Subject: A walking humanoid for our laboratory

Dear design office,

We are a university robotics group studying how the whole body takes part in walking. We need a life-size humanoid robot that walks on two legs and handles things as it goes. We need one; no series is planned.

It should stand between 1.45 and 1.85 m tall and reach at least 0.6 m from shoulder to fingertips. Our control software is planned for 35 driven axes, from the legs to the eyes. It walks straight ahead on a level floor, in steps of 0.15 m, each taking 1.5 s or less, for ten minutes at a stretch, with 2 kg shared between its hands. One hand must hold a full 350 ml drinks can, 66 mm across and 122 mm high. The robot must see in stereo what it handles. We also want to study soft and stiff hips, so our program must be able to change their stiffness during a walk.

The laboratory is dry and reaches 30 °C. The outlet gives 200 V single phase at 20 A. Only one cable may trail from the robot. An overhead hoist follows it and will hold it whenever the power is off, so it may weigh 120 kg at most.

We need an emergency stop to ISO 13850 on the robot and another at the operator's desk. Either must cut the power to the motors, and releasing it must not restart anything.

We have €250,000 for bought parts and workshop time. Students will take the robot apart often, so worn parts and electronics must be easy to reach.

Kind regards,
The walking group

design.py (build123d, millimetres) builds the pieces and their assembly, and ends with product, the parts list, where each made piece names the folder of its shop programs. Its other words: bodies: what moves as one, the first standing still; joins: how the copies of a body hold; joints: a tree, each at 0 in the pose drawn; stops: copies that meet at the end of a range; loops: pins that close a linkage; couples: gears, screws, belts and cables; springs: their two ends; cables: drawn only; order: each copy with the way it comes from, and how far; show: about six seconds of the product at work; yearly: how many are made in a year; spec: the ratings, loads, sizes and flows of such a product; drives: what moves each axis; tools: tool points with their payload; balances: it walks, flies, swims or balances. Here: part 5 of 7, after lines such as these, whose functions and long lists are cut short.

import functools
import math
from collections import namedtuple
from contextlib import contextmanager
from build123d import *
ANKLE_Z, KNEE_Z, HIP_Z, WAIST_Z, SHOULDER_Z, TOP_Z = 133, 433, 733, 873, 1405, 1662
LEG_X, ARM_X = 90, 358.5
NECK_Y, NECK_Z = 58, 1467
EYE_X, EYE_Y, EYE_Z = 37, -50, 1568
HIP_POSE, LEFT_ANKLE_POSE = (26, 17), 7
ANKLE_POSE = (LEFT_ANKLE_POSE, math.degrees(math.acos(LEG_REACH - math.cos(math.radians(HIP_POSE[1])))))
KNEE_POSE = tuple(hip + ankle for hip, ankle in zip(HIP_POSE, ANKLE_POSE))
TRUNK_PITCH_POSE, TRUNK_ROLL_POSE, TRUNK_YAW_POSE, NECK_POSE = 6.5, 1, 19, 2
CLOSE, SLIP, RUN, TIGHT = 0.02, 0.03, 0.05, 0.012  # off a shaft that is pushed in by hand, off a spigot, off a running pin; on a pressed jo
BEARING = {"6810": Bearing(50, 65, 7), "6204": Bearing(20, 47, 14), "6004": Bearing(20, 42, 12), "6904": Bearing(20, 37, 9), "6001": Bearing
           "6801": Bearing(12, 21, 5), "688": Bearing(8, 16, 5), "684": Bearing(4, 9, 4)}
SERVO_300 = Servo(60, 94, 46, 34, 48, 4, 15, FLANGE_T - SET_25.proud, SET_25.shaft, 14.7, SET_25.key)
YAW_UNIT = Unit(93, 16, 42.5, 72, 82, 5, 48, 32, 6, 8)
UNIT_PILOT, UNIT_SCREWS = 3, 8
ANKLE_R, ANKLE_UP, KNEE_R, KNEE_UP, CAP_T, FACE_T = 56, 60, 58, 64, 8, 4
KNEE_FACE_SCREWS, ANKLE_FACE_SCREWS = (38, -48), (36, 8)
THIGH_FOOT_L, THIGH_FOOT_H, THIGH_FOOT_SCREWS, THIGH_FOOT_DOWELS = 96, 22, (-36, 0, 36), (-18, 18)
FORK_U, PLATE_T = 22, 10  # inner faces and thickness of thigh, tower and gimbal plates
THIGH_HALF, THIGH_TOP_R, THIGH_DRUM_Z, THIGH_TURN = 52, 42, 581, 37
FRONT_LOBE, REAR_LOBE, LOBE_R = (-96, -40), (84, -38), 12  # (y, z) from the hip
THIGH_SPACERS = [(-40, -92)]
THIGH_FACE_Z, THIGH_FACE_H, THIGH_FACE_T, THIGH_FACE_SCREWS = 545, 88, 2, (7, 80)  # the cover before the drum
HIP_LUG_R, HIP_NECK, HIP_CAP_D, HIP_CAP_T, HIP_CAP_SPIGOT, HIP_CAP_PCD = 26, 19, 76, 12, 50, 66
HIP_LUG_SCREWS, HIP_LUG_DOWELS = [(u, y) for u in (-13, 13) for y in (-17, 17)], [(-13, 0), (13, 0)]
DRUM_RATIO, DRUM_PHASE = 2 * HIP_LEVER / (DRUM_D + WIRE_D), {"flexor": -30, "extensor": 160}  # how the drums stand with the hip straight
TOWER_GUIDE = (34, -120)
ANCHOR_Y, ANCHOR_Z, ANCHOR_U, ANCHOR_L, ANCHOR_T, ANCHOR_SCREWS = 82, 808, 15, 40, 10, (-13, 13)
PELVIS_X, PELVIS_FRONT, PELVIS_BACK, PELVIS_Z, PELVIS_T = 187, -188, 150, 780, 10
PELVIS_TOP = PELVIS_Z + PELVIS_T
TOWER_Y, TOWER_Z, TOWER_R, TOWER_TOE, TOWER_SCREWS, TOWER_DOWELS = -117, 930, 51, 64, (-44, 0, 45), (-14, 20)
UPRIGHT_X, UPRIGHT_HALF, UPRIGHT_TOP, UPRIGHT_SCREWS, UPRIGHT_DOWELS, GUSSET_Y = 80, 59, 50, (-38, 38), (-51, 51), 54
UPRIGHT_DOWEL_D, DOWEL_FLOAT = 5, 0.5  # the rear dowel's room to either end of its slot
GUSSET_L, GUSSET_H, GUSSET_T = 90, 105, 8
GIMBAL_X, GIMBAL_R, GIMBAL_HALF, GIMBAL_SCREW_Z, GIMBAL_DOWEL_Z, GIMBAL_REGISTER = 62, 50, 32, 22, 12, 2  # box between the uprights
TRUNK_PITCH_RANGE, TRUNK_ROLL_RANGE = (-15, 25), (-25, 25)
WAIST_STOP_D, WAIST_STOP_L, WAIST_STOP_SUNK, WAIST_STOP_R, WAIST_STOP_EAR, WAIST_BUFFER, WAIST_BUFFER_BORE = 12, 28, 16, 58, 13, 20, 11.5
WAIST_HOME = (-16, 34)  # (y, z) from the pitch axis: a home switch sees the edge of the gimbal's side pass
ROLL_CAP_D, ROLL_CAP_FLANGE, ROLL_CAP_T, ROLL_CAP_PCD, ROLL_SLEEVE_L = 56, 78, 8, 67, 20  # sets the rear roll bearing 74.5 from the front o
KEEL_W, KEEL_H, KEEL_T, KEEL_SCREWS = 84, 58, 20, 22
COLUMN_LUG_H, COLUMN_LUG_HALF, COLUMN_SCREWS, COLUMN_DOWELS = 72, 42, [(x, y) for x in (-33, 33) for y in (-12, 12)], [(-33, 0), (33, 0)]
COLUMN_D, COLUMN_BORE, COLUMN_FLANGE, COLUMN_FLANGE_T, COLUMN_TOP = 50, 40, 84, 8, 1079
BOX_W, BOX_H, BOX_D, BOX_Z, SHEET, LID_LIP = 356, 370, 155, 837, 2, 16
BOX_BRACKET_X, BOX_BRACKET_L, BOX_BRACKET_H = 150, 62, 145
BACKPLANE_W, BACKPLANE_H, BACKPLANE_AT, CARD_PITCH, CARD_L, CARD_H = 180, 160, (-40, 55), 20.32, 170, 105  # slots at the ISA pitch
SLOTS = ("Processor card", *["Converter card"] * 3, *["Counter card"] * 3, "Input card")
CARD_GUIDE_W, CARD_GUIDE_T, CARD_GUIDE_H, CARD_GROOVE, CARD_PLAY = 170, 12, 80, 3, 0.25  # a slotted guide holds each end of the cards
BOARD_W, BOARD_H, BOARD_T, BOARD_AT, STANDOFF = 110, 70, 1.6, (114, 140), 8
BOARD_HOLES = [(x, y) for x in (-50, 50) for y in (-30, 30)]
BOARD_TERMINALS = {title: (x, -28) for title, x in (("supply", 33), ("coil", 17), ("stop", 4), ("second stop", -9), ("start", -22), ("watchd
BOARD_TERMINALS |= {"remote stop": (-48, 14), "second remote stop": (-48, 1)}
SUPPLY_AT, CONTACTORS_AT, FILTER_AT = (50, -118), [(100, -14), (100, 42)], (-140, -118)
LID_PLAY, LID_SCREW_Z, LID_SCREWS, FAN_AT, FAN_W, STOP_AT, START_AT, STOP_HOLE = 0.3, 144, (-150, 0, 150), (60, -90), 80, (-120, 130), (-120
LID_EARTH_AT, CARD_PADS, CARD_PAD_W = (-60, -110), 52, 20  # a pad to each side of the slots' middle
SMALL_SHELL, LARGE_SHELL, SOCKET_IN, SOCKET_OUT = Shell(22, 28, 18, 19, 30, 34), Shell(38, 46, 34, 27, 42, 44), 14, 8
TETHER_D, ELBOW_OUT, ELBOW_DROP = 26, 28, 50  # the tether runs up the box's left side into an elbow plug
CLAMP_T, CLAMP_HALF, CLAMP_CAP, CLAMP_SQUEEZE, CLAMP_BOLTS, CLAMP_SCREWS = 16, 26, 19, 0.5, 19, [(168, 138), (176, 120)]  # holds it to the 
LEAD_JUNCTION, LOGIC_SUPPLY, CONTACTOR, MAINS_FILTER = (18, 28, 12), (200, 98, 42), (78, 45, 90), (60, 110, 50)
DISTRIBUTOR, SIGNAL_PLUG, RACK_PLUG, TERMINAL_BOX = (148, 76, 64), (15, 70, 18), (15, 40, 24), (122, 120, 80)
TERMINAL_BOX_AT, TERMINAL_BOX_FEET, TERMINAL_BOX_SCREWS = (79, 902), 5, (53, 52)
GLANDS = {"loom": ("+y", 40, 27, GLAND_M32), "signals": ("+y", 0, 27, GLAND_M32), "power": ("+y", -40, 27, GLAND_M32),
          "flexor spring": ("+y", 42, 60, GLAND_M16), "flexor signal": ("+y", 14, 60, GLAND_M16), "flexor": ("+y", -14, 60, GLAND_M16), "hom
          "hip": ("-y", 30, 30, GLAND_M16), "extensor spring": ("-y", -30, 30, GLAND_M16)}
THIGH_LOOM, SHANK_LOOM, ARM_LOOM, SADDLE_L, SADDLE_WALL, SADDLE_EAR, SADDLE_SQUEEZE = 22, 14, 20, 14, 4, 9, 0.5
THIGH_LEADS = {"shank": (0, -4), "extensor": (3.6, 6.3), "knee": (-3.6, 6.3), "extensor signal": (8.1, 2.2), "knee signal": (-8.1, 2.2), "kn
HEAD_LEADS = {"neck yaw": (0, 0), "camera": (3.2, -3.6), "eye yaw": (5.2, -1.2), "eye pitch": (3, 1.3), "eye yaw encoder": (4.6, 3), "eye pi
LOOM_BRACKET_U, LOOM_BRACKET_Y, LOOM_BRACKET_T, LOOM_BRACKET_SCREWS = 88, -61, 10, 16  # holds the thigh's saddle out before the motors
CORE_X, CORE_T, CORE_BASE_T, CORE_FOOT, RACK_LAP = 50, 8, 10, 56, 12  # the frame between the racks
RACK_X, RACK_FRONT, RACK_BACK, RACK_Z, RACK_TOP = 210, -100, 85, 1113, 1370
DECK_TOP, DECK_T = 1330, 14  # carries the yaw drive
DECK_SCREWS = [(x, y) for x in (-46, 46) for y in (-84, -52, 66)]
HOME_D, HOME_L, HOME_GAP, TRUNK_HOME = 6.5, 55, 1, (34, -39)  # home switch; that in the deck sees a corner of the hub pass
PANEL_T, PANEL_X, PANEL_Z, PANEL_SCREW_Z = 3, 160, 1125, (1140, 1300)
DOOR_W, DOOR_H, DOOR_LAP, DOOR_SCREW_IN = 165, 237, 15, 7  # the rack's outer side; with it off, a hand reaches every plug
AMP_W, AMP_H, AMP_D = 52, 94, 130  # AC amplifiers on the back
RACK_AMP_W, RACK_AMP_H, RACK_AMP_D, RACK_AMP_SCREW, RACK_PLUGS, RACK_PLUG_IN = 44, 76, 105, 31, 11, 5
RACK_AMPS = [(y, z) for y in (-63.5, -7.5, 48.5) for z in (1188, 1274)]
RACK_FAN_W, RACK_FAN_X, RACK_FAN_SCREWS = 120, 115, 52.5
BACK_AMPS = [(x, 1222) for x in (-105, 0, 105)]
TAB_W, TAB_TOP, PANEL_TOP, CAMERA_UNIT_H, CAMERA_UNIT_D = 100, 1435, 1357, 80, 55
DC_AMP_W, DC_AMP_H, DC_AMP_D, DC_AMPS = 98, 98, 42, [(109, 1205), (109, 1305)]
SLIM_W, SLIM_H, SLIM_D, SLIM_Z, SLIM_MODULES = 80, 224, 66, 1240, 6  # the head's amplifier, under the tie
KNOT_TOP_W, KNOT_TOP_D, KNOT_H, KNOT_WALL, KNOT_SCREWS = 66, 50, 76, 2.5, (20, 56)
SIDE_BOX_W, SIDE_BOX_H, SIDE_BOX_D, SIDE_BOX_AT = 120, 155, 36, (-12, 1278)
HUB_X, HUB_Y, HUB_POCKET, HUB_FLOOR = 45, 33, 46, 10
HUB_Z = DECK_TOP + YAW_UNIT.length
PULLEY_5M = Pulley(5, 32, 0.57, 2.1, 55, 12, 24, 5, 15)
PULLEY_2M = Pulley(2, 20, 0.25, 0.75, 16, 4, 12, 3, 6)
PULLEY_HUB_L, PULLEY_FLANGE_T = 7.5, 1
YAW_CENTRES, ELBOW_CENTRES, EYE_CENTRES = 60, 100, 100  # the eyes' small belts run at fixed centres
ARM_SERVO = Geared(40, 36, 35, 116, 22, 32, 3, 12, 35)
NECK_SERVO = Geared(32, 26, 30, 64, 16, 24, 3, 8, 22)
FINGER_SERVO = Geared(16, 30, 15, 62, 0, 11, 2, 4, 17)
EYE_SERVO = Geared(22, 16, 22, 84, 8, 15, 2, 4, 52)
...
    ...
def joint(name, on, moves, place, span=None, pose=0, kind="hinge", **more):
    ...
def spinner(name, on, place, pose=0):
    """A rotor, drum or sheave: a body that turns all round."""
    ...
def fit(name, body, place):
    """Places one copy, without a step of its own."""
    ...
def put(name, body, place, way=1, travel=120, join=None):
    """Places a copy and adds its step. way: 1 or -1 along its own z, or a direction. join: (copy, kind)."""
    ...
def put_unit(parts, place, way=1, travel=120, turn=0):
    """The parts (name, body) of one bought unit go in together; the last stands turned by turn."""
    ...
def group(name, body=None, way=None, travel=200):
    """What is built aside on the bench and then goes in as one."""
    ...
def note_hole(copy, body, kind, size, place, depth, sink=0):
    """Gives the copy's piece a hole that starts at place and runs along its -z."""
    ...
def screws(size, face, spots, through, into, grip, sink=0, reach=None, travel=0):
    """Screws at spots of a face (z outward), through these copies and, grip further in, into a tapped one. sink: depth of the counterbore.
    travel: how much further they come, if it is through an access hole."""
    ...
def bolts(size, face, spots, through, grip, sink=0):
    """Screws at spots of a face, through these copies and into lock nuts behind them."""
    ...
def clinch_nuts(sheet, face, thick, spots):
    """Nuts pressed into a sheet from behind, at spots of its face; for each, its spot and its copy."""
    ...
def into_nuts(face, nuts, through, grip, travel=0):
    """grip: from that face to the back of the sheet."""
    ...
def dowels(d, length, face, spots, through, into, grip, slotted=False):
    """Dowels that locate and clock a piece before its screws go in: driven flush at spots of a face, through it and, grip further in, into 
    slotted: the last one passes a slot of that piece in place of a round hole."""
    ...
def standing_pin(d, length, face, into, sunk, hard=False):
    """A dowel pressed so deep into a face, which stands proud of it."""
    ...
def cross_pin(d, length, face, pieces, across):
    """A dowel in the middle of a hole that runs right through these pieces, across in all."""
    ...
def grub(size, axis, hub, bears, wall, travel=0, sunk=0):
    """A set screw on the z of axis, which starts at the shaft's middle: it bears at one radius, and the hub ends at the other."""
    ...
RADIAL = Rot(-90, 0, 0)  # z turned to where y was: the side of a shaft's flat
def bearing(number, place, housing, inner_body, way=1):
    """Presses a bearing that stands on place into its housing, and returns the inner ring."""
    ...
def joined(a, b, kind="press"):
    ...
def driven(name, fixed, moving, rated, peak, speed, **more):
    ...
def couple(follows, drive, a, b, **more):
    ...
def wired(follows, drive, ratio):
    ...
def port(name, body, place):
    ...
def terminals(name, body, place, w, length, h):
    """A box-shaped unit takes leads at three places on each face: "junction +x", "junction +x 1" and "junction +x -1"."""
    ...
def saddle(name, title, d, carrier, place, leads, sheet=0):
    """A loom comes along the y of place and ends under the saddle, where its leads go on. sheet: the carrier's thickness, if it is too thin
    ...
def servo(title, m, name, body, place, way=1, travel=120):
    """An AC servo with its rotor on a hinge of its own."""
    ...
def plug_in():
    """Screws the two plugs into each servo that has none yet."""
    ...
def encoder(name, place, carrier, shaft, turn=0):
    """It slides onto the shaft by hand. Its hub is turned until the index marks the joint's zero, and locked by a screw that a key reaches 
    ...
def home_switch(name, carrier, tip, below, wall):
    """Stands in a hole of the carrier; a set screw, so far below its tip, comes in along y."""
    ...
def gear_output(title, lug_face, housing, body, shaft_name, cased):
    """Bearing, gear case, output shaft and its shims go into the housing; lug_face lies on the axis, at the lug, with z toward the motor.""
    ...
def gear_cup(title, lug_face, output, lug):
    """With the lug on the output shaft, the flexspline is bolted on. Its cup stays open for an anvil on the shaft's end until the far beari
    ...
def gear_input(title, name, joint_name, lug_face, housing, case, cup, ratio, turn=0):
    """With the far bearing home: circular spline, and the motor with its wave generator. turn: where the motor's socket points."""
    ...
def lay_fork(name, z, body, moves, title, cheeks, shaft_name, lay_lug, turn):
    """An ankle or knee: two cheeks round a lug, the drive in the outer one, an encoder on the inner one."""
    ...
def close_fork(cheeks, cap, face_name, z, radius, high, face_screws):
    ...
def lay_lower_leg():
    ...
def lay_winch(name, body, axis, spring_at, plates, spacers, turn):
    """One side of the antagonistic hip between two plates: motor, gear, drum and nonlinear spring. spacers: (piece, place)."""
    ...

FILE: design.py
def lay_leg(k):
    thigh, hip_at = own("thigh"), at(LEG_X, 0, HIP_Z, "+x")
    joint(own("hip"), "pelvis", thigh, hip_at * OVER, (-38, 42), HIP_POSE[k])
    joint(own("knee"), thigh, own("shank"), at(LEG_X, 0, KNEE_Z, "+x"), (0, 90), KNEE_POSE[k])
    joint(own("ankle"), own("shank"), own("foot"), at(LEG_X, 0, ANKLE_Z, "-x"), (-30, 45), ANKLE_POSE[k])
    *cheeks, motor = lay_fork("knee", KNEE_Z, thigh, own("shank"), "Gear 32", ("Left knee outer cheek", "Left knee inner cheek"), "Knee shaft", lay_lower_leg, -60)
    driven(own("knee"), *motor, 89, 267, 180)
    cap = put("Knee cap", thigh, at(LEG_X, 0, KNEE_Z + KNEE_UP), travel=40)
    close_fork(cheeks, cap, "Knee face", KNEE_Z, KNEE_R, KNEE_UP, KNEE_FACE_SCREWS)
    with group("thigh", thigh, (0, 0, 1), 80):
        rods = [("Wire pin", FRONT_LOBE), ("Sheave axle", REAR_LOBE), *(("Spacer", spot) for spot in THIGH_SPACERS)]
        *plates, drum, _ = lay_winch("extensor", thigh, (hip_at, hip_at * Pos(*THIGH_DRUM)), hip_at * THIGH_SPRING, ("Left outer thigh plate", "Left inner thigh plate"), rods, -90)
        caps = []
        for side, face in zip(plates, (hip_at, hip_at * OVER)):
            with group("hip cap", thigh, way_of(face), 40):
                caps.append(put("Hip cap", thigh, face * up(FORK_U + PLATE_T)))
                bearing("6004", face * up(FORK_U), caps[-1], "pelvis", -1)
            screws(4, face * up(FORK_U + PLATE_T + HIP_CAP_T), circle_of(HIP_CAP_PCD, 4, 45), [caps[-1]], side, HIP_CAP_T)
    low = KNEE_Z + KNEE_UP + CAP_T + THIGH_FOOT_H / 2 - HIP_Z
    for side, face in zip(plates, (hip_at, hip_at * OVER)):
        dowels(4, 16, face * up(FORK_U + PLATE_T), [(y, low) for y in THIGH_FOOT_DOWELS], side, cap, PLATE_T)
        screws(5, face * up(FORK_U + PLATE_T), [(y, low) for y in THIGH_FOOT_SCREWS], [side], cap, PLATE_T)
    front_at = at(LEG_X, -THIGH_HALF, THIGH_FACE_Z, "-y")
    front = put("Thigh face", thigh, front_at, travel=30)
    for side, way in zip(plates, (1, -1)):
        screws(3, front_at * up(THIGH_FACE_T), [(way * (FORK_U + PLATE_T / 2), h) for h in THIGH_FACE_SCREWS], [front], side, THIGH_FACE_T)
    level = KNEE_Z + KNEE_UP + CAP_T + LOOM_BRACKET_T / 2
    bracket, reach = put("Loom bracket", thigh, at(LEG_X, 0, level), (0, -1, 0), 30), SADDLE_L / 2 - LOOM_BRACKET_Y
    screws(4, at(LEG_X, -reach, level, "-y"), pair(LOOM_BRACKET_SCREWS), [bracket], cap, reach - THIGH_FOOT_L / 2, 4.3, reach=10)
    saddle("thigh", "Thigh saddle", THIGH_LOOM, bracket, at(LEG_X + LOOM_BRACKET_U, LOOM_BRACKET_Y, level + LOOM_BRACKET_T / 2), THIGH_LEADS)
    return drum, caps[0]


def lay_tower():
    tower_at = at(LEG_X, TOWER_Y, TOWER_Z, "+x")
    with group("tower", "pelvis", (0, 0, 1), 250):
        *plates, drum, motor = lay_winch("flexor", "pelvis", (tower_at, tower_at), tower_at, ("Left outer tower plate", "Left inner tower plate"), [("Sheave axle", TOWER_GUIDE)], 120)
    for side, u in zip(plates, (1, -1)):
        under = at(LEG_X + u * (FORK_U + PLATE_T / 2), TOWER_Y, PELVIS_Z, "-z")
        dowels(5, 20, under, [(0, y) for y in TOWER_DOWELS], PELVIS, side, PELVIS_T)
        screws(5, under, [(0, y) for y in TOWER_SCREWS], [PELVIS], side, PELVIS_T, 5.3, reach=12)
    return drum, motor


# ---------------------------------------------------------------- waist: pitch between two uprights, roll inside the gimbal
WAIST_RATING = 87, 229, 120  # the gear's; it bears 140 N m on average, and the motor holds 106 N m without pause

def lay_gimbal():
    roll_at = at(0, 0, WAIST_Z, "-y")
    front = put("Gimbal front", "gimbal", roll_at * up(FORK_U))
    output, case = gear_output("Waist gear", roll_at * up(FORK_U), front, "trunk", "Roll shaft", True)
    lug = put("Column lug", "trunk", roll_at, -1)
    cup = gear_cup("Waist gear", roll_at * up(FORK_U), output, lug)
    back_at = roll_at * OVER * up(FORK_U)
    put("Roll sleeve", "trunk", back_at, travel=40)
    with group("gimbal back", "gimbal", (0, 1, 0), 50):
        back, cap = put("Gimbal back", "gimbal", back_at), put("Roll cap", "gimbal", back_at, travel=20)
        screws(5, back_at * up(PLATE_T + ROLL_CAP_T), circle_of(ROLL_CAP_PCD, 6), [cap], back, ROLL_CAP_T)
        joined(bearing("6204", back_at * up(ROLL_SLEEVE_L), cap, "trunk", -1), output[0])
    driven("trunk roll", *gear_input("Waist gear", "trunk roll", "trunk roll", roll_at * up(FORK_U), front, case, cup, -160), *WAIST_RATING)
    sides = []
    for name, face in (("Gimbal drive side", "-x"), ("Gimbal idle side", "+x")):
        place = at(0, 0, WAIST_Z, face)
        sides.append(put(name, "gimbal", place, travel=40))
        for wall, y in ((front, -1), (back, 1)):
            x = y * way_of(place).X * (FORK_U + PLATE_T / 2)
            dowels(4, 24, place * up(UPRIGHT_X - 1), [(x, y * GIMBAL_DOWEL_Z)], sides[-1], wall, UPRIGHT_X - 1 - GIMBAL_X)
            screws(5, place * up(UPRIGHT_X - 1), [(x, -GIMBAL_SCREW_Z), (x, GIMBAL_SCREW_Z)], [sides[-1]], wall, UPRIGHT_X - 1 - GIMBAL_X, 5.5)
    stop_at = at(UPRIGHT_X - 1, 0, WAIST_Z - WAIST_STOP_R, "+x")
    stop = standing_pin(WAIST_STOP_D, WAIST_STOP_L, stop_at, sides[1], WAIST_STOP_SUNK, hard=True)
    put("Waist buffer", "gimbal", stop_at, 1, 20, (stop, "press"))  # the tube is stretched over its pin
    return lug, sides[0], put("Waist pin", "gimbal", at(0, 0, WAIST_Z, "+x"), 1, 40, (sides[1], "press"))


def lay_waist():
    joint("trunk pitch", "pelvis", "gimbal", at(0, 0, WAIST_Z, "+x"), TRUNK_PITCH_RANGE, TRUNK_PITCH_POSE)
    joint("trunk roll", "gimbal", "trunk", at(0, 0, WAIST_Z, "+y"), TRUNK_ROLL_RANGE, TRUNK_ROLL_POSE)
    drive_at, idle_at, ribs = at(-UPRIGHT_X, 0, WAIST_Z, "-x"), at(UPRIGHT_X, 0, WAIST_Z, "+x"), {}

    def gussets(side, upright):
        with limb(side):
            for y in (-GUSSET_Y, GUSSET_Y):
                ribs[side, y] = put("Gusset", "pelvis", at(UPRIGHT_X + PLATE_T, y, PELVIS_TOP, "-y"), (1, 0, 0), 20)
                screws(4, at(UPRIGHT_X, y, PELVIS_TOP + GUSSET_H - 12, "-x"), [(0, 0)], [upright], ribs[side, y], PLATE_T, 4.3)

    with group("waist", "pelvis", (0, 0, 1), 200):
        right = put("Drive upright", "pelvis", drive_at)
        gussets("right", right)
        output, case = gear_output("Waist gear", drive_at, right, "gimbal", "Waist shaft", True)
        with group("gimbal", "pelvis", (1, 0, 0), 60):
            lug, side, pin = lay_gimbal()
        cup = gear_cup("Waist gear", drive_at, output, side)
        with group("idle upright", "pelvis", (1, 0, 0), 40):
            left = put("Idle upright", "pelvis", idle_at)
            joined(bearing("6904", idle_at, left, "gimbal", -1), pin)
            home_switch("trunk pitch", left, idle_at * Pos(*WAIST_HOME) * OVER, PLATE_T / 2, UPRIGHT_TOP - WAIST_HOME[1])
            gussets("left", left)
        driven("trunk pitch", *gear_input("Waist gear", "trunk pitch", "trunk pitch", drive_at, right, case, cup, -160), *WAIST_RATING)
    for name, upright in (("left", left), ("right", right)):
        with limb(name):
            dowels(UPRIGHT_DOWEL_D, 20, at(UPRIGHT_X + PLATE_T / 2, 0, PELVIS_Z, "-z"), [(0, y) for y in UPRIGHT_DOWELS], PELVIS, upright, PELVIS_T, slotted=True)
            screws(6, at(UPRIGHT_X + PLATE_T / 2, 0, PELVIS_Z, "-z"), [(0, y) for y in UPRIGHT_SCREWS], [PELVIS], upright, PELVIS_T, 6.3)
            for y in (-GUSSET_Y, GUSSET_Y):
                screws(4, at(UPRIGHT_X + PLATE_T, y, PELVIS_Z, "-z"), [(-x, 0) for x in (36, GUSSET_L - 22)], [PELVIS], ribs[name, y], PELVIS_T, reach=6)
    return lug


PELVIS = put("Pelvis plate", "pelvis", at(0, 0, PELVIS_Z))
keel = put("Keel", "pelvis", at(0, 0, PELVIS_Z, "-y"), (0, 0, -1), 40)
screws(5, at(0, 0, PELVIS_Z - KEEL_H, "-z"), pair(KEEL_SCREWS), [keel], PELVIS, KEEL_H, reach=7)
HIP_LUGS, TOWERS = {}, {}
for side in ("left", "right"):
    with limb(side):
        HIP_LUGS[side] = put("Hip lug", "pelvis", at(LEG_X, 0, HIP_Z, "+x"), (0, 0, -1), 40)
        dowels(5, 20, at(LEG_X, 0, PELVIS_TOP), HIP_LUG_DOWELS, PELVIS, HIP_LUGS[side], PELVIS_T)
        screws(6, at(LEG_X, 0, PELVIS_TOP), HIP_LUG_SCREWS, [PELVIS], HIP_LUGS[side], PELVIS_T, 6.3, reach=13)
        for u in (-ANCHOR_U, ANCHOR_U):
            anchor = put("Wire anchor", "pelvis", at(LEG_X + u, ANCHOR_Y, ANCHOR_Z, "+x"), (0, 0, 1), 40)
            screws(4, at(LEG_X + u, ANCHOR_Y, PELVIS_Z, "-z"), [(0, y) for y in ANCHOR_SCREWS], [PELVIS], anchor, PELVIS_T, reach=8)
        anchor_at = at(LEG_X, ANCHOR_Y, ANCHOR_Z, "+x")
        anchor_pin, pin_end = put("Anchor pin", "pelvis", anchor_at, -1, 45), anchor_at * up(ANCHOR_U + ANCHOR_T / 2)
        screws(4, pin_end * up(2), [(0, 0)], [put("End washer", "pelvis", pin_end, travel=20)], anchor_pin, 2)
COLUMN_LUG = lay_waist()
for side in ("left", "right"):
    with limb(side):
        TOWERS[side] = lay_tower()
for side in ("left", "right"):
    with limb(side) as k:
        with group("leg", own("thigh"), (0, 0, -1), 150):
            extensor, cap = lay_leg(k)
        hip_at = at(LEG_X, 0, HIP_Z, "+x")
        hip_shaft = put("Hip shaft", "pelvis", hip_at)
        grub(6, at(LEG_X, 0, HIP_Z) * Rot(110, 0, 0), HIP_LUGS[side], HIP_NECK / 2, HIP_LUG_R, 200)
        encoder("hip", hip_at * up(FORK_U + PLATE_T + HIP_CAP_T), cap, hip_shaft)
        flexor, motor = TOWERS[side]
        # Each set of ropes only pulls: the flexor's motor lifts the thigh, the extensor's draws it back with the same rating, and both
        # together set the stiffness. The drive names the flexor's, and the drums follow the hip as if the springs were stiff
        for drum in (flexor, extensor):
            wired(drum.body, own("hip"), DRUM_RATIO)
        # Rated: 0.95 N m x 80 x 0.7 on the drum pull 1660 N, less the other side's preload, at the shortest arm. The amplifier limits the peak to 2200 N
        driven(own("hip"), *motor, 100, 150, 100)


# ---------------------------------------------------------------- computer box
def hung(name, body, place, sheet, thick, spots, size=4):
    """A unit on the inside of a sheet, screwed from the other side."""
    unit = put(name, body, place, travel=60)
    screws(size, place * up(-thick) * OVER, [(-x, y) for x, y in spots], [sheet], unit, thick, reach=1.6 * size)
    return unit


def earth_stud(name, place, metal, sheet=None, nut=False):
    """An earth lug on a screw of its own, bitten into bare metal by a toothed washer; through a sheet into tapped metal, or into a nut."""
    put("Toothed washer", metal.body, place, travel=20)
    put("Earth lug", metal.body, place * up(WASHER_T), travel=20)
    into = put("Lock nut M4", metal.body, place * up(-SHEET) * OVER, travel=20) if nut else metal
    if sheet:
        note_hole(sheet, metal.body, "clear", 4, place, SHEET)
    screws(4, place * up(WASHER_T + LUG_T), [(0, 0)], [], into, WASHER_T + LUG_T + SHEET * bool(sheet), reach=7)
    port(f"{name} earth", metal.body, place * Pos(0, LUG_L, WASHER_T + LUG_AXIS) * RADIAL)


earth_stud("pelvis", at(62, 138, PELVIS_TOP, turn=90), PELVIS)
brackets = []
for x in (-BOX_BRACKET_X, BOX_BRACKET_X):
    brackets.append(put("Box bracket", "pelvis", at(x, PELVIS_BACK, PELVIS_TOP, "-x"), (0, 0, 1), 60))
    screws(5, at(x, PELVIS_BACK, PELVIS_Z, "-z"), [(0, -14), (0, 14 - BOX_BRACKET_L)], [PELVIS], brackets[-1], PELVIS_T, 5.3, reach=7.5)
with group("computer", "pelvis", (0, 1, 0), 100):
    box, floor = put("Computer box", "pelvis", BOX_AT), BOX_AT * up(SHEET)
    socket_nuts = {title: clinch_nuts(box, place, SHEET, pair(y=shell.ears)) for title, (_, shell, place) in BOX_SOCKETS.items()}
    lid_sides = [at(x, PELVIS_BACK + LID_SCREW_Z, BOX_Z, face) for x, face in ((BOX_X, "+x"), (-BOX_X, "-x"))]
    terminal_box_at, terminal_nuts = at(TERMINAL_BOX_AT[0], PELVIS_BACK, TERMINAL_BOX_AT[1], "-y"), {}
    for side in ("left", "right"):
        with limb(side):
            terminal_nuts[side] = clinch_nuts(box, terminal_box_at, SHEET, four(*TERMINAL_BOX_SCREWS))
    lid_nuts = [clinch_nuts(box, place, SHEET, [(0, z) for z in LID_SCREWS]) for place in lid_sides]
    for turn in (0, 180):
        place = floor * Pos(*BACKPLANE_AT) * Rot(0, 0, turn) * Pos(0, CARD_L / 2 - CARD_GROOVE)
        with group("card guide", "pelvis", (0, 1, 0), 100):
            guide = put("Card guide", "pelvis", place)
            inserts = [put("Insert", "pelvis", place * Pos(*spot), -1, 20, (guide, "press")) for spot in CARD_GUIDE_SCREWS]  # melted in on their knurl
        for insert, spot in zip(inserts, CARD_GUIDE_SCREWS):
            screws(4, place * Pos(*spot, -SHEET) * OVER, [(0, 0)], [box], insert, SHEET, reach=7)
    backplane = hung("Backplane", "pelvis", floor * Pos(*BACKPLANE_AT), box, SHEET, four(BACKPLANE_W / 2 - 7, BACKPLANE_H / 2 - 7), 3)
    for slot, title in enumerate(SLOTS):
        place = floor * Pos(*BACKPLANE_AT) * Pos((slot - (len(SLOTS) - 1) / 2) * CARD_PITCH, 0, CARD_FOOT)
        put(title, "pelvis", place, 1, 140, (backplane, "press"))  # gripped by the slot's contacts
        terminals(f"card {slot + 1}", "pelvis", place * Pos(5, 0, CARD_H - 10), 8, 68, 10)
    terminals("backplane", "pelvis", floor * Pos(*BACKPLANE_AT) * up(10), BACKPLANE_W, BACKPLANE_H, 2)
    for title, name, spot, size, spots in (("Logic supply", "logic supply", SUPPLY_AT, LOGIC_SUPPLY, pair(80)), ("Mains filter", "mains filter", FILTER_AT, MAINS_FILTER, pair(y=40)),
                                           *(("Contactor", f"contactor {n + 1}", spot, CONTACTOR, pair(28)) for n, spot in enumerate(CONTACTORS_AT))):
        hung(title, "pelvis", floor * Pos(*spot), box, SHEET, spots)
        terminals(name, "pelvis", floor * Pos(*spot), *size)
    board_at = floor * Pos(*BOARD_AT)
    standoffs = [put("Standoff", "pelvis", board_at * Pos(*spot), travel=20) for spot in BOARD_HOLES]
    for standoff, spot in zip(standoffs, BOARD_HOLES):
        screws(3, board_at * Pos(*spot, -SHEET) * OVER, [(0, 0)], [box], standoff, SHEET, reach=4)
    put("Interlock board", "pelvis", board_at * up(STANDOFF), travel=40)
    for title, spot in BOARD_TERMINALS.items():
        for k in (-1, 0, 1):
            port(f"interlock {title} {k}" if k else f"interlock {title}", "pelvis", board_at * Pos(*spot, STANDOFF + BOARD_T) * Pos(2.5 * k, 0))
    for standoff, spot in zip(standoffs, BOARD_HOLES):
        screws(3, board_at * up(STANDOFF + BOARD_T), [spot], [], standoff, BOARD_T, reach=3.5)
    for title, (kind, shell, place) in BOX_SOCKETS.items():
        into_nuts(place * up(3), socket_nuts[title], [put(f"{kind} socket", "pelvis", place, travel=30)], 3 + SHEET)
        put(f"{kind} plug", "pelvis", place * up(SOCKET_OUT), travel=20)
        port(f"{title} plug", "pelvis", place * up(SOCKET_OUT) * (at(0, -ELBOW_DROP, ELBOW_OUT, "-y") if kind == "Tether" else up(shell.length)))
        for k in (-1, 0, 1):
            port(f"{title} socket {k}" if k else f"{title} socket", "pelvis", place * Pos(0, k * shell.thread / 3, -SOCKET_IN) * OVER)
            port(f"{title} socket side {k}", "pelvis", place * Pos(k * shell.thread / 3, 0, -SOCKET_IN) * OVER)
    for side, nuts in terminal_nuts.items():
        with limb(side):
            seated = TERMINAL_BOX_FEET + 2
            into_nuts(terminal_box_at * up(seated), nuts, [put("Terminal box", "pelvis", terminal_box_at, travel=30)], seated + SHEET, travel=TERMINAL_BOX[2])
            for title in GLANDS:
                port(f"gland {title}", "pelvis", terminal_box_at * gland_at(title))
for bracket, x in zip(brackets, (BOX_BRACKET_X, -BOX_BRACKET_X)):
    screws(4, floor, [(x, PELVIS_TOP + z - BOX_Z) for z in (66, BOX_BRACKET_H - 14)], [box], bracket, SHEET)
screws(4, floor, [(x, PELVIS_Z + PELVIS_T / 2 - BOX_Z) for x in (-120, 0, 120)], [box], PELVIS, SHEET)
for title, x, turn in (("tether", -52, 90), ("box", 16, -90)):
    earth_stud(title, floor * Pos(x, PELVIS_Z + PELVIS_T / 2 - BOX_Z) * Rot(0, 0, turn), PELVIS, box)
clamp_at = at(TETHER_X, TETHER_Y, PELVIS_Z)
clamp = put("Tether clamp", "pelvis", clamp_at, -1, 40)
screws(6, at(0, 0, PELVIS_Z - CLAMP_T, "-z"), [(-x, y) for x, y in CLAMP_SCREWS], [clamp], PELVIS, CLAMP_T, reach=9)
clamp_cap = put("Tether clamp cap", "pelvis", clamp_at, (0, 1, 0), 30)
screws(5, clamp_at * at(0, CLAMP_CAP, -CLAMP_T / 2, "+y"), pair(CLAMP_BOLTS), [clamp_cap], clamp, CLAMP_CAP + CLAMP_SQUEEZE, reach=11)
lid_at = BOX_AT * up(BOX_D) * OVER
with group("lid", "pelvis", (0, 1, 0), 60):
    lid = put("Computer lid", "pelvis", lid_at)
    hung("Fan", "pelvis", lid_at * Pos(*FAN_AT, SHEET), lid, SHEET, four(35.75, 35.75))
    for title, spot in (("Stop button", STOP_AT), ("Start button", START_AT)):
        put(title, "pelvis", lid_at * Pos(*spot) * OVER, travel=40)
        put("Stop button nut", "pelvis", lid_at * Pos(*spot, SHEET), travel=40)
        for k in (-1, 1):
            port(f"{title.lower()} {k}", "pelvis", lid_at * Pos(*spot) * Pos(5 * k, 0, 26))
    for y in (-CARD_PADS, CARD_PADS):
        put("Card pad", "pelvis", lid_at * Pos(-BACKPLANE_AT[0], BACKPLANE_AT[1] + y, SHEET) * Rot(90, 0, 0), (0, -1, 0), 40, (lid, "glue"))
    earth_stud("lid", lid_at * Pos(*LID_EARTH_AT, SHEET), lid, lid, True)
    terminals("fan", "pelvis", lid_at * Pos(*FAN_AT, SHEET), FAN_W, FAN_W, FAN_T)
for place, nuts in zip(lid_sides, lid_nuts):
    into_nuts(place * up(SHEET + LID_PLAY), nuts, [lid], 2 * SHEET + LID_PLAY)

# ---------------------------------------------------------------- trunk
column_at = at(0, 0, WAIST_Z + COLUMN_LUG_H)
for spot in COLUMN_DOWELS:
    standing_pin(5, 16, column_at * Pos(*spot), COLUMN_LUG, 9)
column = put("Column", "trunk", column_at, travel=40)
for spot in COLUMN_DOWELS:
    note_hole(column, "trunk", "bored", 5, column_at * Pos(*spot, COLUMN_FLANGE_T), COLUMN_FLANGE_T)
screws(6, column_at * up(COLUMN_FLANGE_T), COLUMN_SCREWS, [column], COLUMN_LUG, COLUMN_FLANGE_T, reach=10, travel=COLUMN_TOP - WAIST_Z - COLUMN_LUG_H)
core_base = put("Core base", "trunk", at(0, 0, COLUMN_TOP), travel=40)
dowels(5, 16, at(0, 0, COLUMN_TOP + CORE_BASE_T), COLUMN_DOWELS, core_base, column, CORE_BASE_T)
bolts(6, at(0, 0, COLUMN_TOP + CORE_BASE_T), [(y, x) for x, y in COLUMN_SCREWS], [core_base, column], CORE_BASE_T + COLUMN_FLANGE_T)
CORE_SIDES, AMPLIFIERS = {}, {}
for side in ("left", "right"):
    with limb(side):
        with group("rack", "trunk", (1, 0, 0), 60):
            CORE_SIDES[side] = put("Core side", "trunk", at(CORE_X - CORE_T / 2, 0, 0, "+x"))
            AMPLIFIERS[side] = [hung("Rack amplifier", "trunk", at(CORE_X, y, z, "+x"), CORE_SIDES[side], CORE_T, pair(y=RACK_AMP_SCREW)) for y, z in RACK_AMPS]
        screws(5, at(CORE_X, 0, COLUMN_TOP + CORE_BASE_T / 2, "+x"), [(y, 0) for y in (-44, -26, 26, 44)], [CORE_SIDES[side]], core_base, CORE_T, reach=8)
earth_stud("trunk", at(CORE_X, 0, COLUMN_TOP + 22, "+x", -90), CORE_SIDES["left"])

deck_at = at(0, 0, DECK_TOP)
joint("trunk yaw", "trunk", "shoulders", deck_at, (-45, 45), TRUNK_YAW_POSE)


def housed_reducer(title, unit, place, carrier, out_body, rotor_body):
    housing, output, plug = put_unit([(f"{title} housing", carrier.body), (f"{title} output", out_body), (f"{title} wave generator", rotor_body)], place, travel=60)
    return housing, output, plug, lambda reach: screws(unit.screw, place * up(unit.flange), circle_of(unit.pcd, UNIT_SCREWS, 22.5), [housing], carrier, unit.flange, reach=reach)


def geared_servo(title, unit, motor, m, name, place, carrier, thick, out_body):
    """A motor behind a plate and a housed reducer in front of it, whose input takes the shaft's key or flat; place lies on the front face."""
    stator, rotor = servo(motor, m, name, carrier.body, place * up(-thick) * OVER, travel=60)
    screws(m.screw, place * up(-UNIT_PILOT), circle_of(m.pcd, 4, 45), [carrier], stator, thick - UNIT_PILOT, m.screw + 0.3)
    _, output, plug, bolt_down = housed_reducer(title, unit, place, carrier, out_body, rotor.body)
    bolt_down(2 * unit.screw)
    couple(rotor.body, own(name), plug, output, ratio=100, unit=True)
    return stator, rotor, output


def onto_output(unit, face, part, output, thick, sink=0):
    screws(unit.out_screw, face * up(thick), circle_of(unit.out_pcd, unit.out_count), [part], output, thick, sink, reach=1.6 * unit.out_screw)


plug_in()
with group("yaw drive", "trunk", (0, 0, 1), 140):
    deck = put("Yaw deck", "trunk", deck_at)
    *motor, output = geared_servo("Yaw reducer", YAW_UNIT, "Servo 300 W", SERVO_300, "trunk yaw", deck_at, deck, DECK_T, "shoulders")
    home_switch("trunk", deck, at(*TRUNK_HOME, HUB_Z - HOME_GAP, turn=-90), HUB_Z - HOME_GAP - DECK_TOP + DECK_T / 2, CORE_X - TRUNK_HOME[0])
    plug_in()
driven("trunk yaw", *motor, 47, 96, 180)
for side, way in (("left", 1), ("right", -1)):
    screws(4, deck_at, [spot for spot in DECK_SCREWS if spot[0] * way > 0], [deck], CORE_SIDES[side], DECK_T)
hub = put("Shoulder hub", "shoulders", at(0, 0, HUB_Z), travel=40)
onto_output(YAW_UNIT, at(0, 0, HUB_Z), hub, output, HUB_FLOOR)


# ---------------------------------------------------------------- neck and head
def dc_servo(title, m, name, carrier, out_body, place, thick, turn=0, spots=None, way=1, travel=60):
    """A geared DC servo on a plate of that thickness, screwed from the far side. An arm servo slides in slots, on screws that a key reaches through its pulley."""
    case, _, shaft = put_unit([(f"{title} case", carrier.body), (f"{title} encoder", carrier.body), (f"{title} shaft", out_body)], place, way, travel, turn)
    face, spots = place * up(-thick) * OVER, spots or circle_of(m.pcd, 4, 45)
    if m is ARM_SERVO:
        screws(m.screw, face, spots, [], case, thick)
    else:
        screws(m.screw, face, spots, [carrier], case, thick, m.screw + 0.2, 2.2 * m.screw)
    port(name, carrier.body, place * up(m.length))
    terminals(name, carrier.body, place * up(0.8 * m.length), m.motor, m.motor, 0.2 * m.length)
    return case, shaft


def flange_servo(name, carrier, out_body, place):
    case, output = put_unit([("Flange servo case", carrier.body), ("Flange servo output", out_body)], place, -1)
    screws(3, place * up(-TWIST_FLANGE_T) * OVER, TWIST_SCREWS, [case], carrier, TWIST_FLANGE_T)
    port(name, carrier.body, place * up(TWIST_L))
    return case, output


def wheel(title, p, body, place, flat=0.5, way=1):
    """A pulley whose set screw bears on the shaft's flat; the large ones have a second, a quarter turn on."""
    copy, hub_at = put(title, body, place, way, 40), place * up(PULLEY_HUB_L / 2)
    grub(p.screw, hub_at * RADIAL, copy, p.bore / 2 - flat, p.hub / 2)
    if p is PULLEY_5M:
        grub(p.screw, hub_at * Rot(0, 0, sided((90, 0, 0)).X) * RADIAL, copy, p.bore / 2, p.hub / 2)
    return copy


def hang_belt(name, body, place):
    """An endless belt is looped over its flanged pulley while the end of that shaft is still free; the plain pulley then slides into it."""
    band = fit(name, body, place)
    STEPS[-1].append({"put": [band.name], "in_place": "wound"})
    return band


def lay_eye(base):
    """The ring yaws by a belt, the eyeball pitches by a pair of wires."""
    ring_body, eye_body, centre = own("eye ring"), own("eye"), at(EYE_X, EYE_Y, EYE_Z, "-y")
    sideways = at(EYE_X, EYE_Y, EYE_Z, "+x")
    joint(own("eye yaw"), "head", ring_body, at(EYE_X, EYE_Y, EYE_Z), (-45, 45))
    joint(own("eye pitch"), ring_body, eye_body, sideways, (-50, 50))
    lower = bearing("684", at(EYE_X, EYE_Y, HEAD_Z + HEAD_PLATE_T - BEARING["684"].width), base, ring_body)
    with group("eye", "head", (0, 0, 1), 30):
        gimbal = put("Eye ring", ring_body, centre)
        eyeball = put("Eyeball", eye_body, centre, travel=40)
        put("Camera", eye_body, centre, 1, 50, (eyeball, "glue"))
        put("Eye pin", eye_body, sideways * OVER * up(CAMERA_D / 2 + 0.5), 1, 30, (eyeball, "glue"))
        put("Eye drum pin", eye_body, sideways * up(CAMERA_D / 2 + 1.5), 1, 30, (eyeball, "glue"))
        eye_drum(eye_body, sideways * up(EYE_RING_W / 2 + 0.5), 0)
        sheath_holder(gimbal, at(EYE_WIRE_X - HOLDER_OUT, EYE_Y + EYE_RING_T / 2, EYE_Z, "+y", 90))
        spindles = [put("Eye spindle", ring_body, at(EYE_X, EYE_Y, EYE_Z, face) * up(EYE_RING_H / 2 - EYE_RING_WALL), 1, 20, (gimbal, "press")) for face in ("-z", "+z")]
        pulley_copy = wheel("Pulley 2M", PULLEY_2M, ring_body, at(EYE_X, EYE_Y, EYE_PULLEY_Z, turn=180), 0)
    joined(lower, spindles[0])
    port("camera", eye_body, centre * up(-22) * OVER)
    return spindles[1], pulley_copy


def sheath_holder(carrier, place):
    holder = put("Sheath holder", carrier.body, place, travel=20)
    screws(2, place * up(HOLDER_H), pair(HOLDER_SCREWS), [holder], carrier, HOLDER_H)


def eye_drum(body, place, flat):
    drum = put("Eye drum", body, place, travel=40)
    grub(2, place * up(5) * RADIAL, drum, EYE_PIN / 2 - flat, 4.5)
    return drum

def lay_head():
    base = put("Head base", "head", at(0, 0, HEAD_Z))
    case, output = flange_servo("neck yaw", base, "neck", at(0, 0, HEAD_Z))
    driven("neck yaw", case, output, 3, 5, 120)
    onward = saddle("head", "Shank saddle", SHANK_LOOM, base, at(0, HEAD_BACK - SADDLE_L / 2, HEAD_Z + HEAD_PLATE_T, turn=180), {})
    for title, x in (("head", 2.5), ("camera", -4)):
        port(f"{title} lead", "head", onward * Pos(x, 0) * OVER)
    for side in ("left", "right"):
        with limb(side):
            for lead, spot in HEAD_LEADS.items():
                port(f"head loom {lead}", "head", onward * Pos(*spot))
    eyes, rotors = {}, {}
    for side in ("left", "right"):
        with limb(side):
            eyes[side] = lay_eye(base)
    nose = put("Nose post", "head", at(0, HEAD_FRONT + 4, EYE_Z, "-y"), travel=30)
    screws(3, at(0, HEAD_FRONT + 4, HEAD_Z, "-z"), [(0, 0)], [base], nose, HEAD_PLATE_T)
    with limb("left"):
        cheeks = [put("Head side", "head", at(HEAD_X - HEAD_SIDE_T / 2, 0, EYE_Z, "+x"), travel=30)]
    with group("eye motors", "head", (0, 1, 0), 100):
        deck = put("Head deck", "head", at(0, 0, HEAD_DECK_TOP))
        posts = [put("Head post", "head", at(way * sum(EYE_MOTOR_XS) / 2, EYE_MOTOR_Y, HEAD_DECK_TOP), travel=20) for way in (1, -1)]
        for side, post in zip(("left", "right"), posts):
            with limb(side):
                screws(3, at(sum(EYE_MOTOR_XS) / 2, EYE_MOTOR_Y, HEAD_DECK_TOP - HEAD_PLATE_T, "-z"), [(0, 0)], [deck], post, HEAD_PLATE_T)
                for name, x in zip(("eye pitch", "eye yaw"), EYE_MOTOR_XS):
                    place = at(x, EYE_MOTOR_Y, HEAD_DECK_TOP - HEAD_PLATE_T, "-z")
                    body = spinner(f"{name} motor", "head", place * OVER)
                    motor = dc_servo("Eye servo", EYE_SERVO, name, deck, body, place, HEAD_PLATE_T, spots=pair(y=EYE_SERVO.pcd / 2))
                    driven(own(name), *motor, 0.02, 0.1, 300)
                    rotors[own(name)] = motor[1]
                    if name == "eye pitch":
                        eye_drum(body, at(x, EYE_MOTOR_Y, EYE_DRUM_Z), 0.5)
                        sheath_holder(deck, at(x, HEAD_DECK_FRONT, EYE_DRUM_Z + EYE_GROOVE_Z - HOLDER_OUT, "-y"))
    with limb("right"):
        cheeks.append(put("Head side", "head", at(HEAD_X - HEAD_SIDE_T / 2, 0, EYE_Z, "+x"), travel=30))

    def cheeks_onto(shelf, z, ys):
        for side, cheek in zip(("left", "right"), cheeks):
            with limb(side):
                screws(3, at(HEAD_X, 0, z + HEAD_PLATE_T / 2, "+x"), [(y, 0) for y in ys], [cheek], shelf, HEAD_SIDE_T)

    cheeks_onto(base, HEAD_Z, (HEAD_FRONT + 8, HEAD_BACK - 8))
    cheeks_onto(deck, HEAD_DECK_TOP - HEAD_PLATE_T, (HEAD_DECK_FRONT + 5, HEAD_BACK - 8))
    for side in ("left", "right"):
        with limb(side):
            lean = -math.degrees(math.asin((EYE_MOTOR_XS[1] - EYE_X) / EYE_CENTRES))
            band = hang_belt("Eye belt", "head", at(EYE_X, EYE_Y, EYE_PULLEY_Z, turn=lean))
            driver = wheel("Plain pulley 2M", PULLEY_2M, own("eye yaw motor"), at(EYE_MOTOR_XS[1], EYE_MOTOR_Y, EYE_PULLEY_Z))
            couple(own("eye yaw motor"), own("eye yaw"), driver, eyes[side][1], belt=band.name)
            wired(own("eye pitch motor"), own("eye pitch"), 1)
    with group("brow", "head", (0, 0, 1), 30):
        brow = put("Brow", "head", at(0, 0, BROW_TOP - HEAD_PLATE_T))
        for side in ("left", "right"):
            with limb(side):
                joined(bearing("684", at(EYE_X, EYE_Y, BROW_TOP - HEAD_PLATE_T), brow, own("eye ring"), -1), eyes[side][0])
    screws(3, at(0, HEAD_FRONT + 4, BROW_TOP), [(0, 0)], [brow], nose, HEAD_PLATE_T)
    cheeks_onto(brow, BROW_TOP - HEAD_PLATE_T, (HEAD_FRONT + 8, BROW_BACK - 8))
    with group("eye encoders", "head", (0, 0, 1), 40):
        bar = put("Encoder bar", "head", at(0, 0, HEAD_BAR_TOP))
        for side in ("left", "right"):
            with limb(side):
                for name, x in zip(("eye pitch", "eye yaw"), EYE_MOTOR_XS):
                    place = at(x, EYE_MOTOR_Y, HEAD_BAR_TOP)
                    sensor, disc = put_unit([("Eye encoder case", "head"), ("Eye encoder hub", own(f"{name} motor"))], place, travel=30)
                    joined(disc, rotors[own(name)])  # by the clamp ring in its hub
                    screws(2, place * up(-PANEL_T) * OVER, pair(y=7.5), [bar], sensor, PANEL_T)
                    port(f"{name} encoder", "head", place * Pos(0, EYE_SERVO.head / 2, 10) * RADIAL)
    for post, way in zip(posts, (1, -1)):
        screws(3, at(way * sum(EYE_MOTOR_XS) / 2, EYE_MOTOR_Y, HEAD_BAR_TOP), [(0, 0)], [bar], post, PANEL_T)
    return output


neck_at = at(0, NECK_Y, NECK_Z, "+x")
joint("neck pitch", "trunk", "neck", neck_at, NECK_RANGE, NECK_POSE)
joint("neck yaw", "neck", "head", at(0, 0, HEAD_Z), (-45, 45))
neck_block = put("Neck block", "trunk", deck_at, travel=40)
screws(5, deck_at * up(NECK_BLOCK_H), [(x, sum(NECK_FOOT) / 2) for x in (-5, 5)], [neck_block], deck, NECK_BLOCK_H, 21, reach=10)
with group("neck", "trunk", (0, 0, 1), 60):
    with group("head"):
        output = lay_head()
        carrier = put("Neck carrier", "neck", neck_at, (0, 0, -1), 30)
        screws(3, at(0, 0, NECK_Z, "-z"), circle_of(TWIST_PCD, 4, 45), [carrier], output, NECK_TOP - NECK_Z, reach=5)
    neck_pin = put("Neck pin", "neck", neck_at * up(NECK_X + BEARING["688"].width - 20), 1, 40, (carrier, "press"))
    with group("neck bracket", "trunk", (1, 0, 0), 30):
        neck_brackets = [put("Neck idle bracket", "trunk", neck_at)]
        joined(bearing("688", neck_at * up(NECK_X), neck_brackets[0], "neck", -1), neck_pin)
    with group("neck drive", "trunk", (-1, 0, 0), 80):  # the servo slides in last, so that no pressing force passes its gearhead
        neck_brackets.insert(0, put("Neck drive bracket", "trunk", neck_at))
        driven("neck pitch", *dc_servo("Neck servo", NECK_SERVO, "neck pitch", neck_brackets[0], "neck", neck_at * up(-NECK_X - NECK_T) * OVER, NECK_T, 90), 3, 5, 120)
    grub(4, at(-NECK_X / 2 - 2, NECK_Y, NECK_Z, "+y"), carrier, NECK_SERVO.shaft / 2 - 0.5, NECK_TOP - NECK_Z)
    buffer = put("Neck buffer", "trunk", neck_at * Pos(*NECK_STOP), (0, -1, -0.5), 40)
    joined(buffer, cross_pin(BUFFER_PIN, 55, neck_at * Pos(*NECK_STOP, NECK_X + NECK_T), neck_brackets[::-1], 2 * (NECK_X + NECK_T)))  # the tube is stretched over its pin
for bracket, way, face in zip(neck_brackets, (-1, 1), ("-x", "+x")):
    screws(4, at(way * (NECK_X + NECK_T), sum(NECK_FOOT) / 2, DECK_TOP, face), [(0, 6), (0, NECK_BLOCK_H - 6)], [bracket], neck_block, NECK_T, reach=6)

# ---------------------------------------------------------------- racks, chest and back
RACK_COVERS, DOOR_NUTS, DISTRIBUTORS = {}, {}, {}
for side in ("left", "right"):
    with limb(side):
        with group("rack cover", "trunk", (1, 0, 0), 200):
            RACK_COVERS[side] = put("Left rack cover", "trunk", RACK_AT)
            for x, z in RACK_INLETS.values():
                put("Grommet", "trunk", at(x, RACK_BACK, z, "+y"), 1, 20, (RACK_COVERS[side], "snap"))
            hung("Rack fan", "trunk", RACK_FAN_AT, RACK_COVERS[side], SHEET, four(RACK_FAN_SCREWS, RACK_FAN_SCREWS))
            terminals("rack fan", "trunk", RACK_FAN_AT, RACK_FAN_W, RACK_FAN_W, FAN_T)
            DOOR_NUTS[side] = clinch_nuts(RACK_COVERS[side], DOOR_AT, SHEET, DOOR_SCREWS)
chest_at, back_at = at(0, RACK_FRONT, PANEL_Z, "-y"), at(0, RACK_BACK, PANEL_Z, "+y")
with group("chest", "trunk", (0, -1, 0), 80):
    chest = put("Chest panel", "trunk", chest_at)
    for side in ("left", "right"):
        with limb(side):
            for title, (x, z) in zip(("hand", "arm"), DC_AMPS):
                place = chest_at * Pos(x, z - PANEL_Z, PANEL_T)
                amplifier = hung("DC amplifier", "trunk", place, chest, PANEL_T, pair(y=AMP_SCREW))
                strip_at = place * Pos(DC_AMP_W / 2 - 3 - STRIP_W / 2, 0, DC_AMP_D - STRIP_IN)
                put("Terminal plug", "trunk", strip_at, 1, 20, (amplifier, "press"))  # gripped by its contacts
                put("Amplifier signal plug", "trunk", place * SIGNAL_PLUG_AT, 1, 20, (amplifier, "press"))  # likewise
                port(f"{title} amplifier signal", "trunk", place * SIGNAL_PLUG_AT * up(SIGNAL_PLUG[2]))
                terminals(f"{title} amplifier", "trunk", strip_at * up(STRIP_IN), STRIP_W, STRIP_L, STRIP_H - STRIP_IN)
    slim_at = chest_at * Pos(0, SLIM_Z - PANEL_Z, PANEL_T)
    slim = hung("Head amplifier", "trunk", slim_at, chest, PANEL_T, four(26, 95), 3)
    terminals("head amplifier", "trunk", slim_at, SLIM_W, SLIM_H, SLIM_D)
    knot_at = chest_at * Pos(0, PANEL_TOP + 1 - PANEL_Z, PANEL_T)
    with group("knot", "trunk", (0, -1, 0), 60):
        knot = put("Knot", "trunk", knot_at)
        inserts = [put("Insert", "trunk", knot_at * Pos(0, y), -1, 20, (knot, "press")) for y in KNOT_SCREWS]  # melted in on their knurl
    for insert, y in zip(inserts, KNOT_SCREWS):
        screws(4, knot_at * up(-PANEL_T) * OVER, [(0, y)], [chest], insert, PANEL_T, reach=7)
with group("back", "trunk", (0, 1, 0), 80):
    back = put("Back panel", "trunk", back_at)
    for title, (x, z) in zip(("roll", "yaw", "pitch"), BACK_AMPS):
        place = back_at * Pos(x, z - PANEL_Z, PANEL_T)
        terminals(f"trunk {title} amplifier", "trunk", place, AMP_H, AMP_D, AMP_W)
        amplifier = put("AC amplifier", "trunk", place * Pos(0, -AMP_D / 2, AMP_W / 2) * Rot(-90, 0, 0) * Rot(0, 0, 90), (0, 1, 0), 60)
        screws(4, place * up(-PANEL_T) * OVER, pair(y=BACK_AMP_SCREW), [back], amplifier, PANEL_T, reach=7)
    hung("Camera unit", "trunk", back_at * Pos(0, TAB_TOP - CAMERA_UNIT_H / 2 - PANEL_Z, PANEL_T), back, PANEL_T, pair(y=20))
    for side in ("left", "right"):
        with limb(side):
            DISTRIBUTORS[side] = hung("Distribution box", "trunk", BACK_JUNCTION_AT, back, PANEL_T, BACK_JUNCTION_SCREWS)
            for title, (face, x, y) in BACK_WAYS.items():
                port(f"back {title}", "trunk", BACK_JUNCTION_AT * up(DISTRIBUTOR[2] / 2) * at(0, 0, 0, face) * Pos(x, y, DISTRIBUTOR["xyz".index(face[1])] / 2))
            for title, (x, z) in RACK_INLETS.items():
                for n, spot in enumerate([(0, 0), *circle_of(RACK_LEADS_PCD, len(RACK_AMPS), 300)]):
                    port(f"rack {title} {n}", "trunk", at(x, RACK_BACK + PANEL_T + DISTRIBUTOR_ROOM, z, "-y") * Pos(*spot))
                    port(f"{title} inlet {n}", "trunk", at(x, CORE_BACK, z, "-y") * Pos(*spot))
    terminals("camera unit", "trunk", back_at * Pos(0, TAB_TOP - CAMERA_UNIT_H / 2 - PANEL_Z, PANEL_T), TAB_W, CAMERA_UNIT_H, CAMERA_UNIT_D)
for side in ("left", "right"):
    with limb(side):
        for sheet, place in ((chest, chest_at), (back, back_at)):
            spots = [(way_of(place, (1, 0, 0)).X * (CORE_X - CORE_T / 2), z - PANEL_Z) for z in PANEL_SCREW_Z]
            screws(4, place * up(PANEL_T), spots, [sheet, RACK_COVERS[side]], CORE_SIDES[side], PANEL_T + SHEET, reach=9)
        # With the rack in place, its leads are plugged in through the door's opening and through the open distribution box; then both are closed
        for n, (amplifier, (y, z)) in enumerate(zip(AMPLIFIERS[side], RACK_AMPS), 1):
            for title, way in (("power", 1), ("signal", -1)):
                place = at(CORE_X + RACK_AMP_D - RACK_PLUG_IN, y + way * RACK_PLUGS, z, "+x")
                plug, inward = fit(f"Rack {title} plug", "trunk", place), math.copysign(1, RACK_Y - point_of(place).Y)
                legs = ((1, 0, 0), RACK_PLUG[2] + 2), ((0, inward, 0), DOOR_LAP), ((1, 0, 0), 60)  # from its socket outward, round the opening's rim
                STEPS[-1].append({"put": [plug.name], "path": [[round(c * far, 2) for c in posed_way("trunk", along)] for along, far in legs]})
                joined(plug, amplifier)  # gripped by its contacts
                port(f"amplifier {n} {title}", "trunk", place * Pos(0, RACK_PLUG[1] / 2, (RACK_PLUG[2] + RACK_PLUG_IN) / 2) * RADIAL)
        with group("rack door", "trunk", (1, 0, 0), 40):
            door = put("Rack door", "trunk", DOOR_AT)
            hung("Motor supply", "trunk", at(RACK_X, *SIDE_BOX_AT, "+x"), door, SHEET, four(45, 60))
            terminals("motor supply", "trunk", at(RACK_X, *SIDE_BOX_AT, "+x"), SIDE_BOX_W, SIDE_BOX_H, SIDE_BOX_D)
        into_nuts(DOOR_AT * up(SHEET), DOOR_NUTS[side], [door], 2 * SHEET)
        w, h, d = DISTRIBUTOR
        lid_at = at(DISTRIBUTOR_X, RACK_BACK + PANEL_T + d / 2, DISTRIBUTOR_Z + h / 2 - DISTRIBUTOR_LID)
        screws(3, lid_at * up(DISTRIBUTOR_LID), pair(w / 2 - 5), [put("Distribution lid", "trunk", lid_at, travel=15)], DISTRIBUTORS[side], DISTRIBUTOR_LID)
tie_at = chest_at * Pos(0, (PANEL_TOP - PANEL_Z) / 2, PANEL_T + SLIM_D + SHEET) * OVER
tie = put("Tie", "trunk", tie_at, -1, 100)
screws(3, slim_at * up(SLIM_D + SHEET), four(26, 95), [tie], slim, SHEET)


# ---------------------------------------------------------------- hand
def curl(flex):
    """How far the link turns the tip against the phalanx, and the link against its straight place, when the phalanx is flexed."""
    def turn(point, angle):
        return Vector(*point).rotate(Axis.Z, -angle)

    foot, knuckle, arm = Vector(*LINK_FOOT), turn((0, -PHALANX), flex), (-LINK_FOOT[0], LINK_FOOT[1])
    low, high = flex / 2, 2 * flex + 10
    while high - low > 1e-6:
        tip = (low + high) / 2
        low, high = (tip, high) if (knuckle + turn(arm, flex + tip) - foot).length > LINK_L else (low, tip)
    rod = knuckle + turn(arm, flex + tip) - foot
    return tip, math.degrees(math.atan2(-rod.X, -rod.Y) - math.atan2(2 * LINK_FOOT[0], PHALANX))


def lay_fingers(name, palm, ys, way, flex, servo_at):
    """Fingers on one shaft, geared to a servo at (v, z); way: 1 if gears and link lie at the back, -1 in front."""
    hand, face = own("hand"), "+y" if way > 0 else "-y"
    tip_pose, link_pose = curl(flex)

    def across(v, z, y=0, turn=0):
        return at(ARM_X + v, y, KNUCKLE_Z + z, face, turn)

    def flexing(v, z, y):
        return at(ARM_X + v, y, KNUCKLE_Z + z, "+y")

    link_y, back = way * (PALM_HALF - PALM_WALL - 1.5), 90 * way
    phalanges = joint(own(name), hand, own(name), flexing(0, 0, ys[0]), (0, 60), flex)
    tips = joint(own(f"{name} tip"), phalanges, own(f"{name} tip"), flexing(0, -PHALANX, ys[0]), pose=tip_pose)
    link_body = joint(own(f"{name} link"), hand, own(f"{name} link"), flexing(*LINK_FOOT, link_y), pose=link_pose)
    motor_body = spinner(f"{name} motor", hand, flexing(*servo_at, way * GEAR_Y), -flex)
    LOOPS.append({"between": [link_body, tips], "at": posed(tips, point_of(flexing(-LINK_FOOT[0], LINK_FOOT[1] - PHALANX, link_y))), "axis": posed_way(hand, (0, 1, 0))})
    half_tooth = 180 / GEAR_TEETH
    motor = dc_servo("Finger servo", FINGER_SERVO, name, palm, motor_body, across(*servo_at, way * (PALM_HALF - PALM_WALL)) * OVER, PALM_WALL, -back - half_tooth,
                     pair(y=FINGER_SERVO.pcd / 2), 1 if servo_at[0] else (1, 0, 0), 30)
    driven(phalanges, *motor, 0.5, 0.9, 90)
    bones, ends = [], []
    with group(name, hand, (0, 0, -1), 40):
        pin = put("Finger pin" if way > 0 else "Index pin", tips, across(0, -PHALANX, ys[0] - way * (FINGER_W / 2 + RUN)))
        for y in ys:
            bones.append(put("Phalanx", phalanges, across(0, 0, y), travel=50))
            ends.append(put("Fingertip", tips, across(0, -PHALANX, y), 1, 50, (pin, "press")))
            put("Finger pad", tips, at(ARM_X - FINGER_R, y, KNUCKLE_Z - PHALANX - 24, "-x"), 1, 10, (ends[-1], "glue"))
    put("Finger shaft" if way > 0 else "Index shaft", phalanges, across(0, 0, sum(MIDDLE_LUG) / 2 + 0.1 * way, back), travel=80)
    for bone, y in zip(bones, ys):
        grub(3, at(ARM_X, y, KNUCKLE_Z, "+x"), bone, FINGER_PIN / 2 - 0.5, FINGER_R)
    put("Finger link", link_body, across(*LINK_FOOT, link_y, way * math.degrees(math.atan2(2 * LINK_FOOT[0], PHALANX))), (1, 0, -1), 40)
    put("Link pin", hand, across(*LINK_FOOT, way * (PALM_HALF - 7.8)), 1, 20, (palm, "press"))
    put("Link stud", tips, across(-LINK_FOOT[0], LINK_FOOT[1] - PHALANX, way * (PALM_HALF - PALM_WALL - LINK_STUD_L)), 1, 20, (ends[-1], "press"))
    gears = []
    for body, spot, turn in ((phalanges, (0, 0), back), (motor_body, servo_at, back + half_tooth)):
        place = across(*spot, way * GEAR_Y, turn)
        gears.append(put("Finger gear", body, place, travel=20))
        grub(3, place * up(GEAR_W + GEAR_HUB_L / 2) * RADIAL, gears[-1], FINGER_PIN / 2 - 0.5, GEAR_HUB / 2)
    couple(motor_body, phalanges, gears[1], gears[0], ratio=-1)


def can_and_thumb(flex):
    """Where a can lies on the fingertips' pads (v, z from the knuckles), and how far the thumb swings down to press it."""
    tips, reach = math.radians(flex + curl(flex)[0]), CAN_D / 2 + FINGER_R + PAD_T - PAD_SQUEEZE
    pin_v, pin_z = polar(PHALANX, -90 - flex)
    z = pin_z + (reach + (CAN_V - pin_v) * math.cos(tips)) / math.sin(tips)
    down, inward = THUMB_Z - z, THUMB_V - CAN_V
    return (CAN_V, z), math.degrees(math.atan2(down, inward) - math.asin(reach / math.hypot(down, inward)))
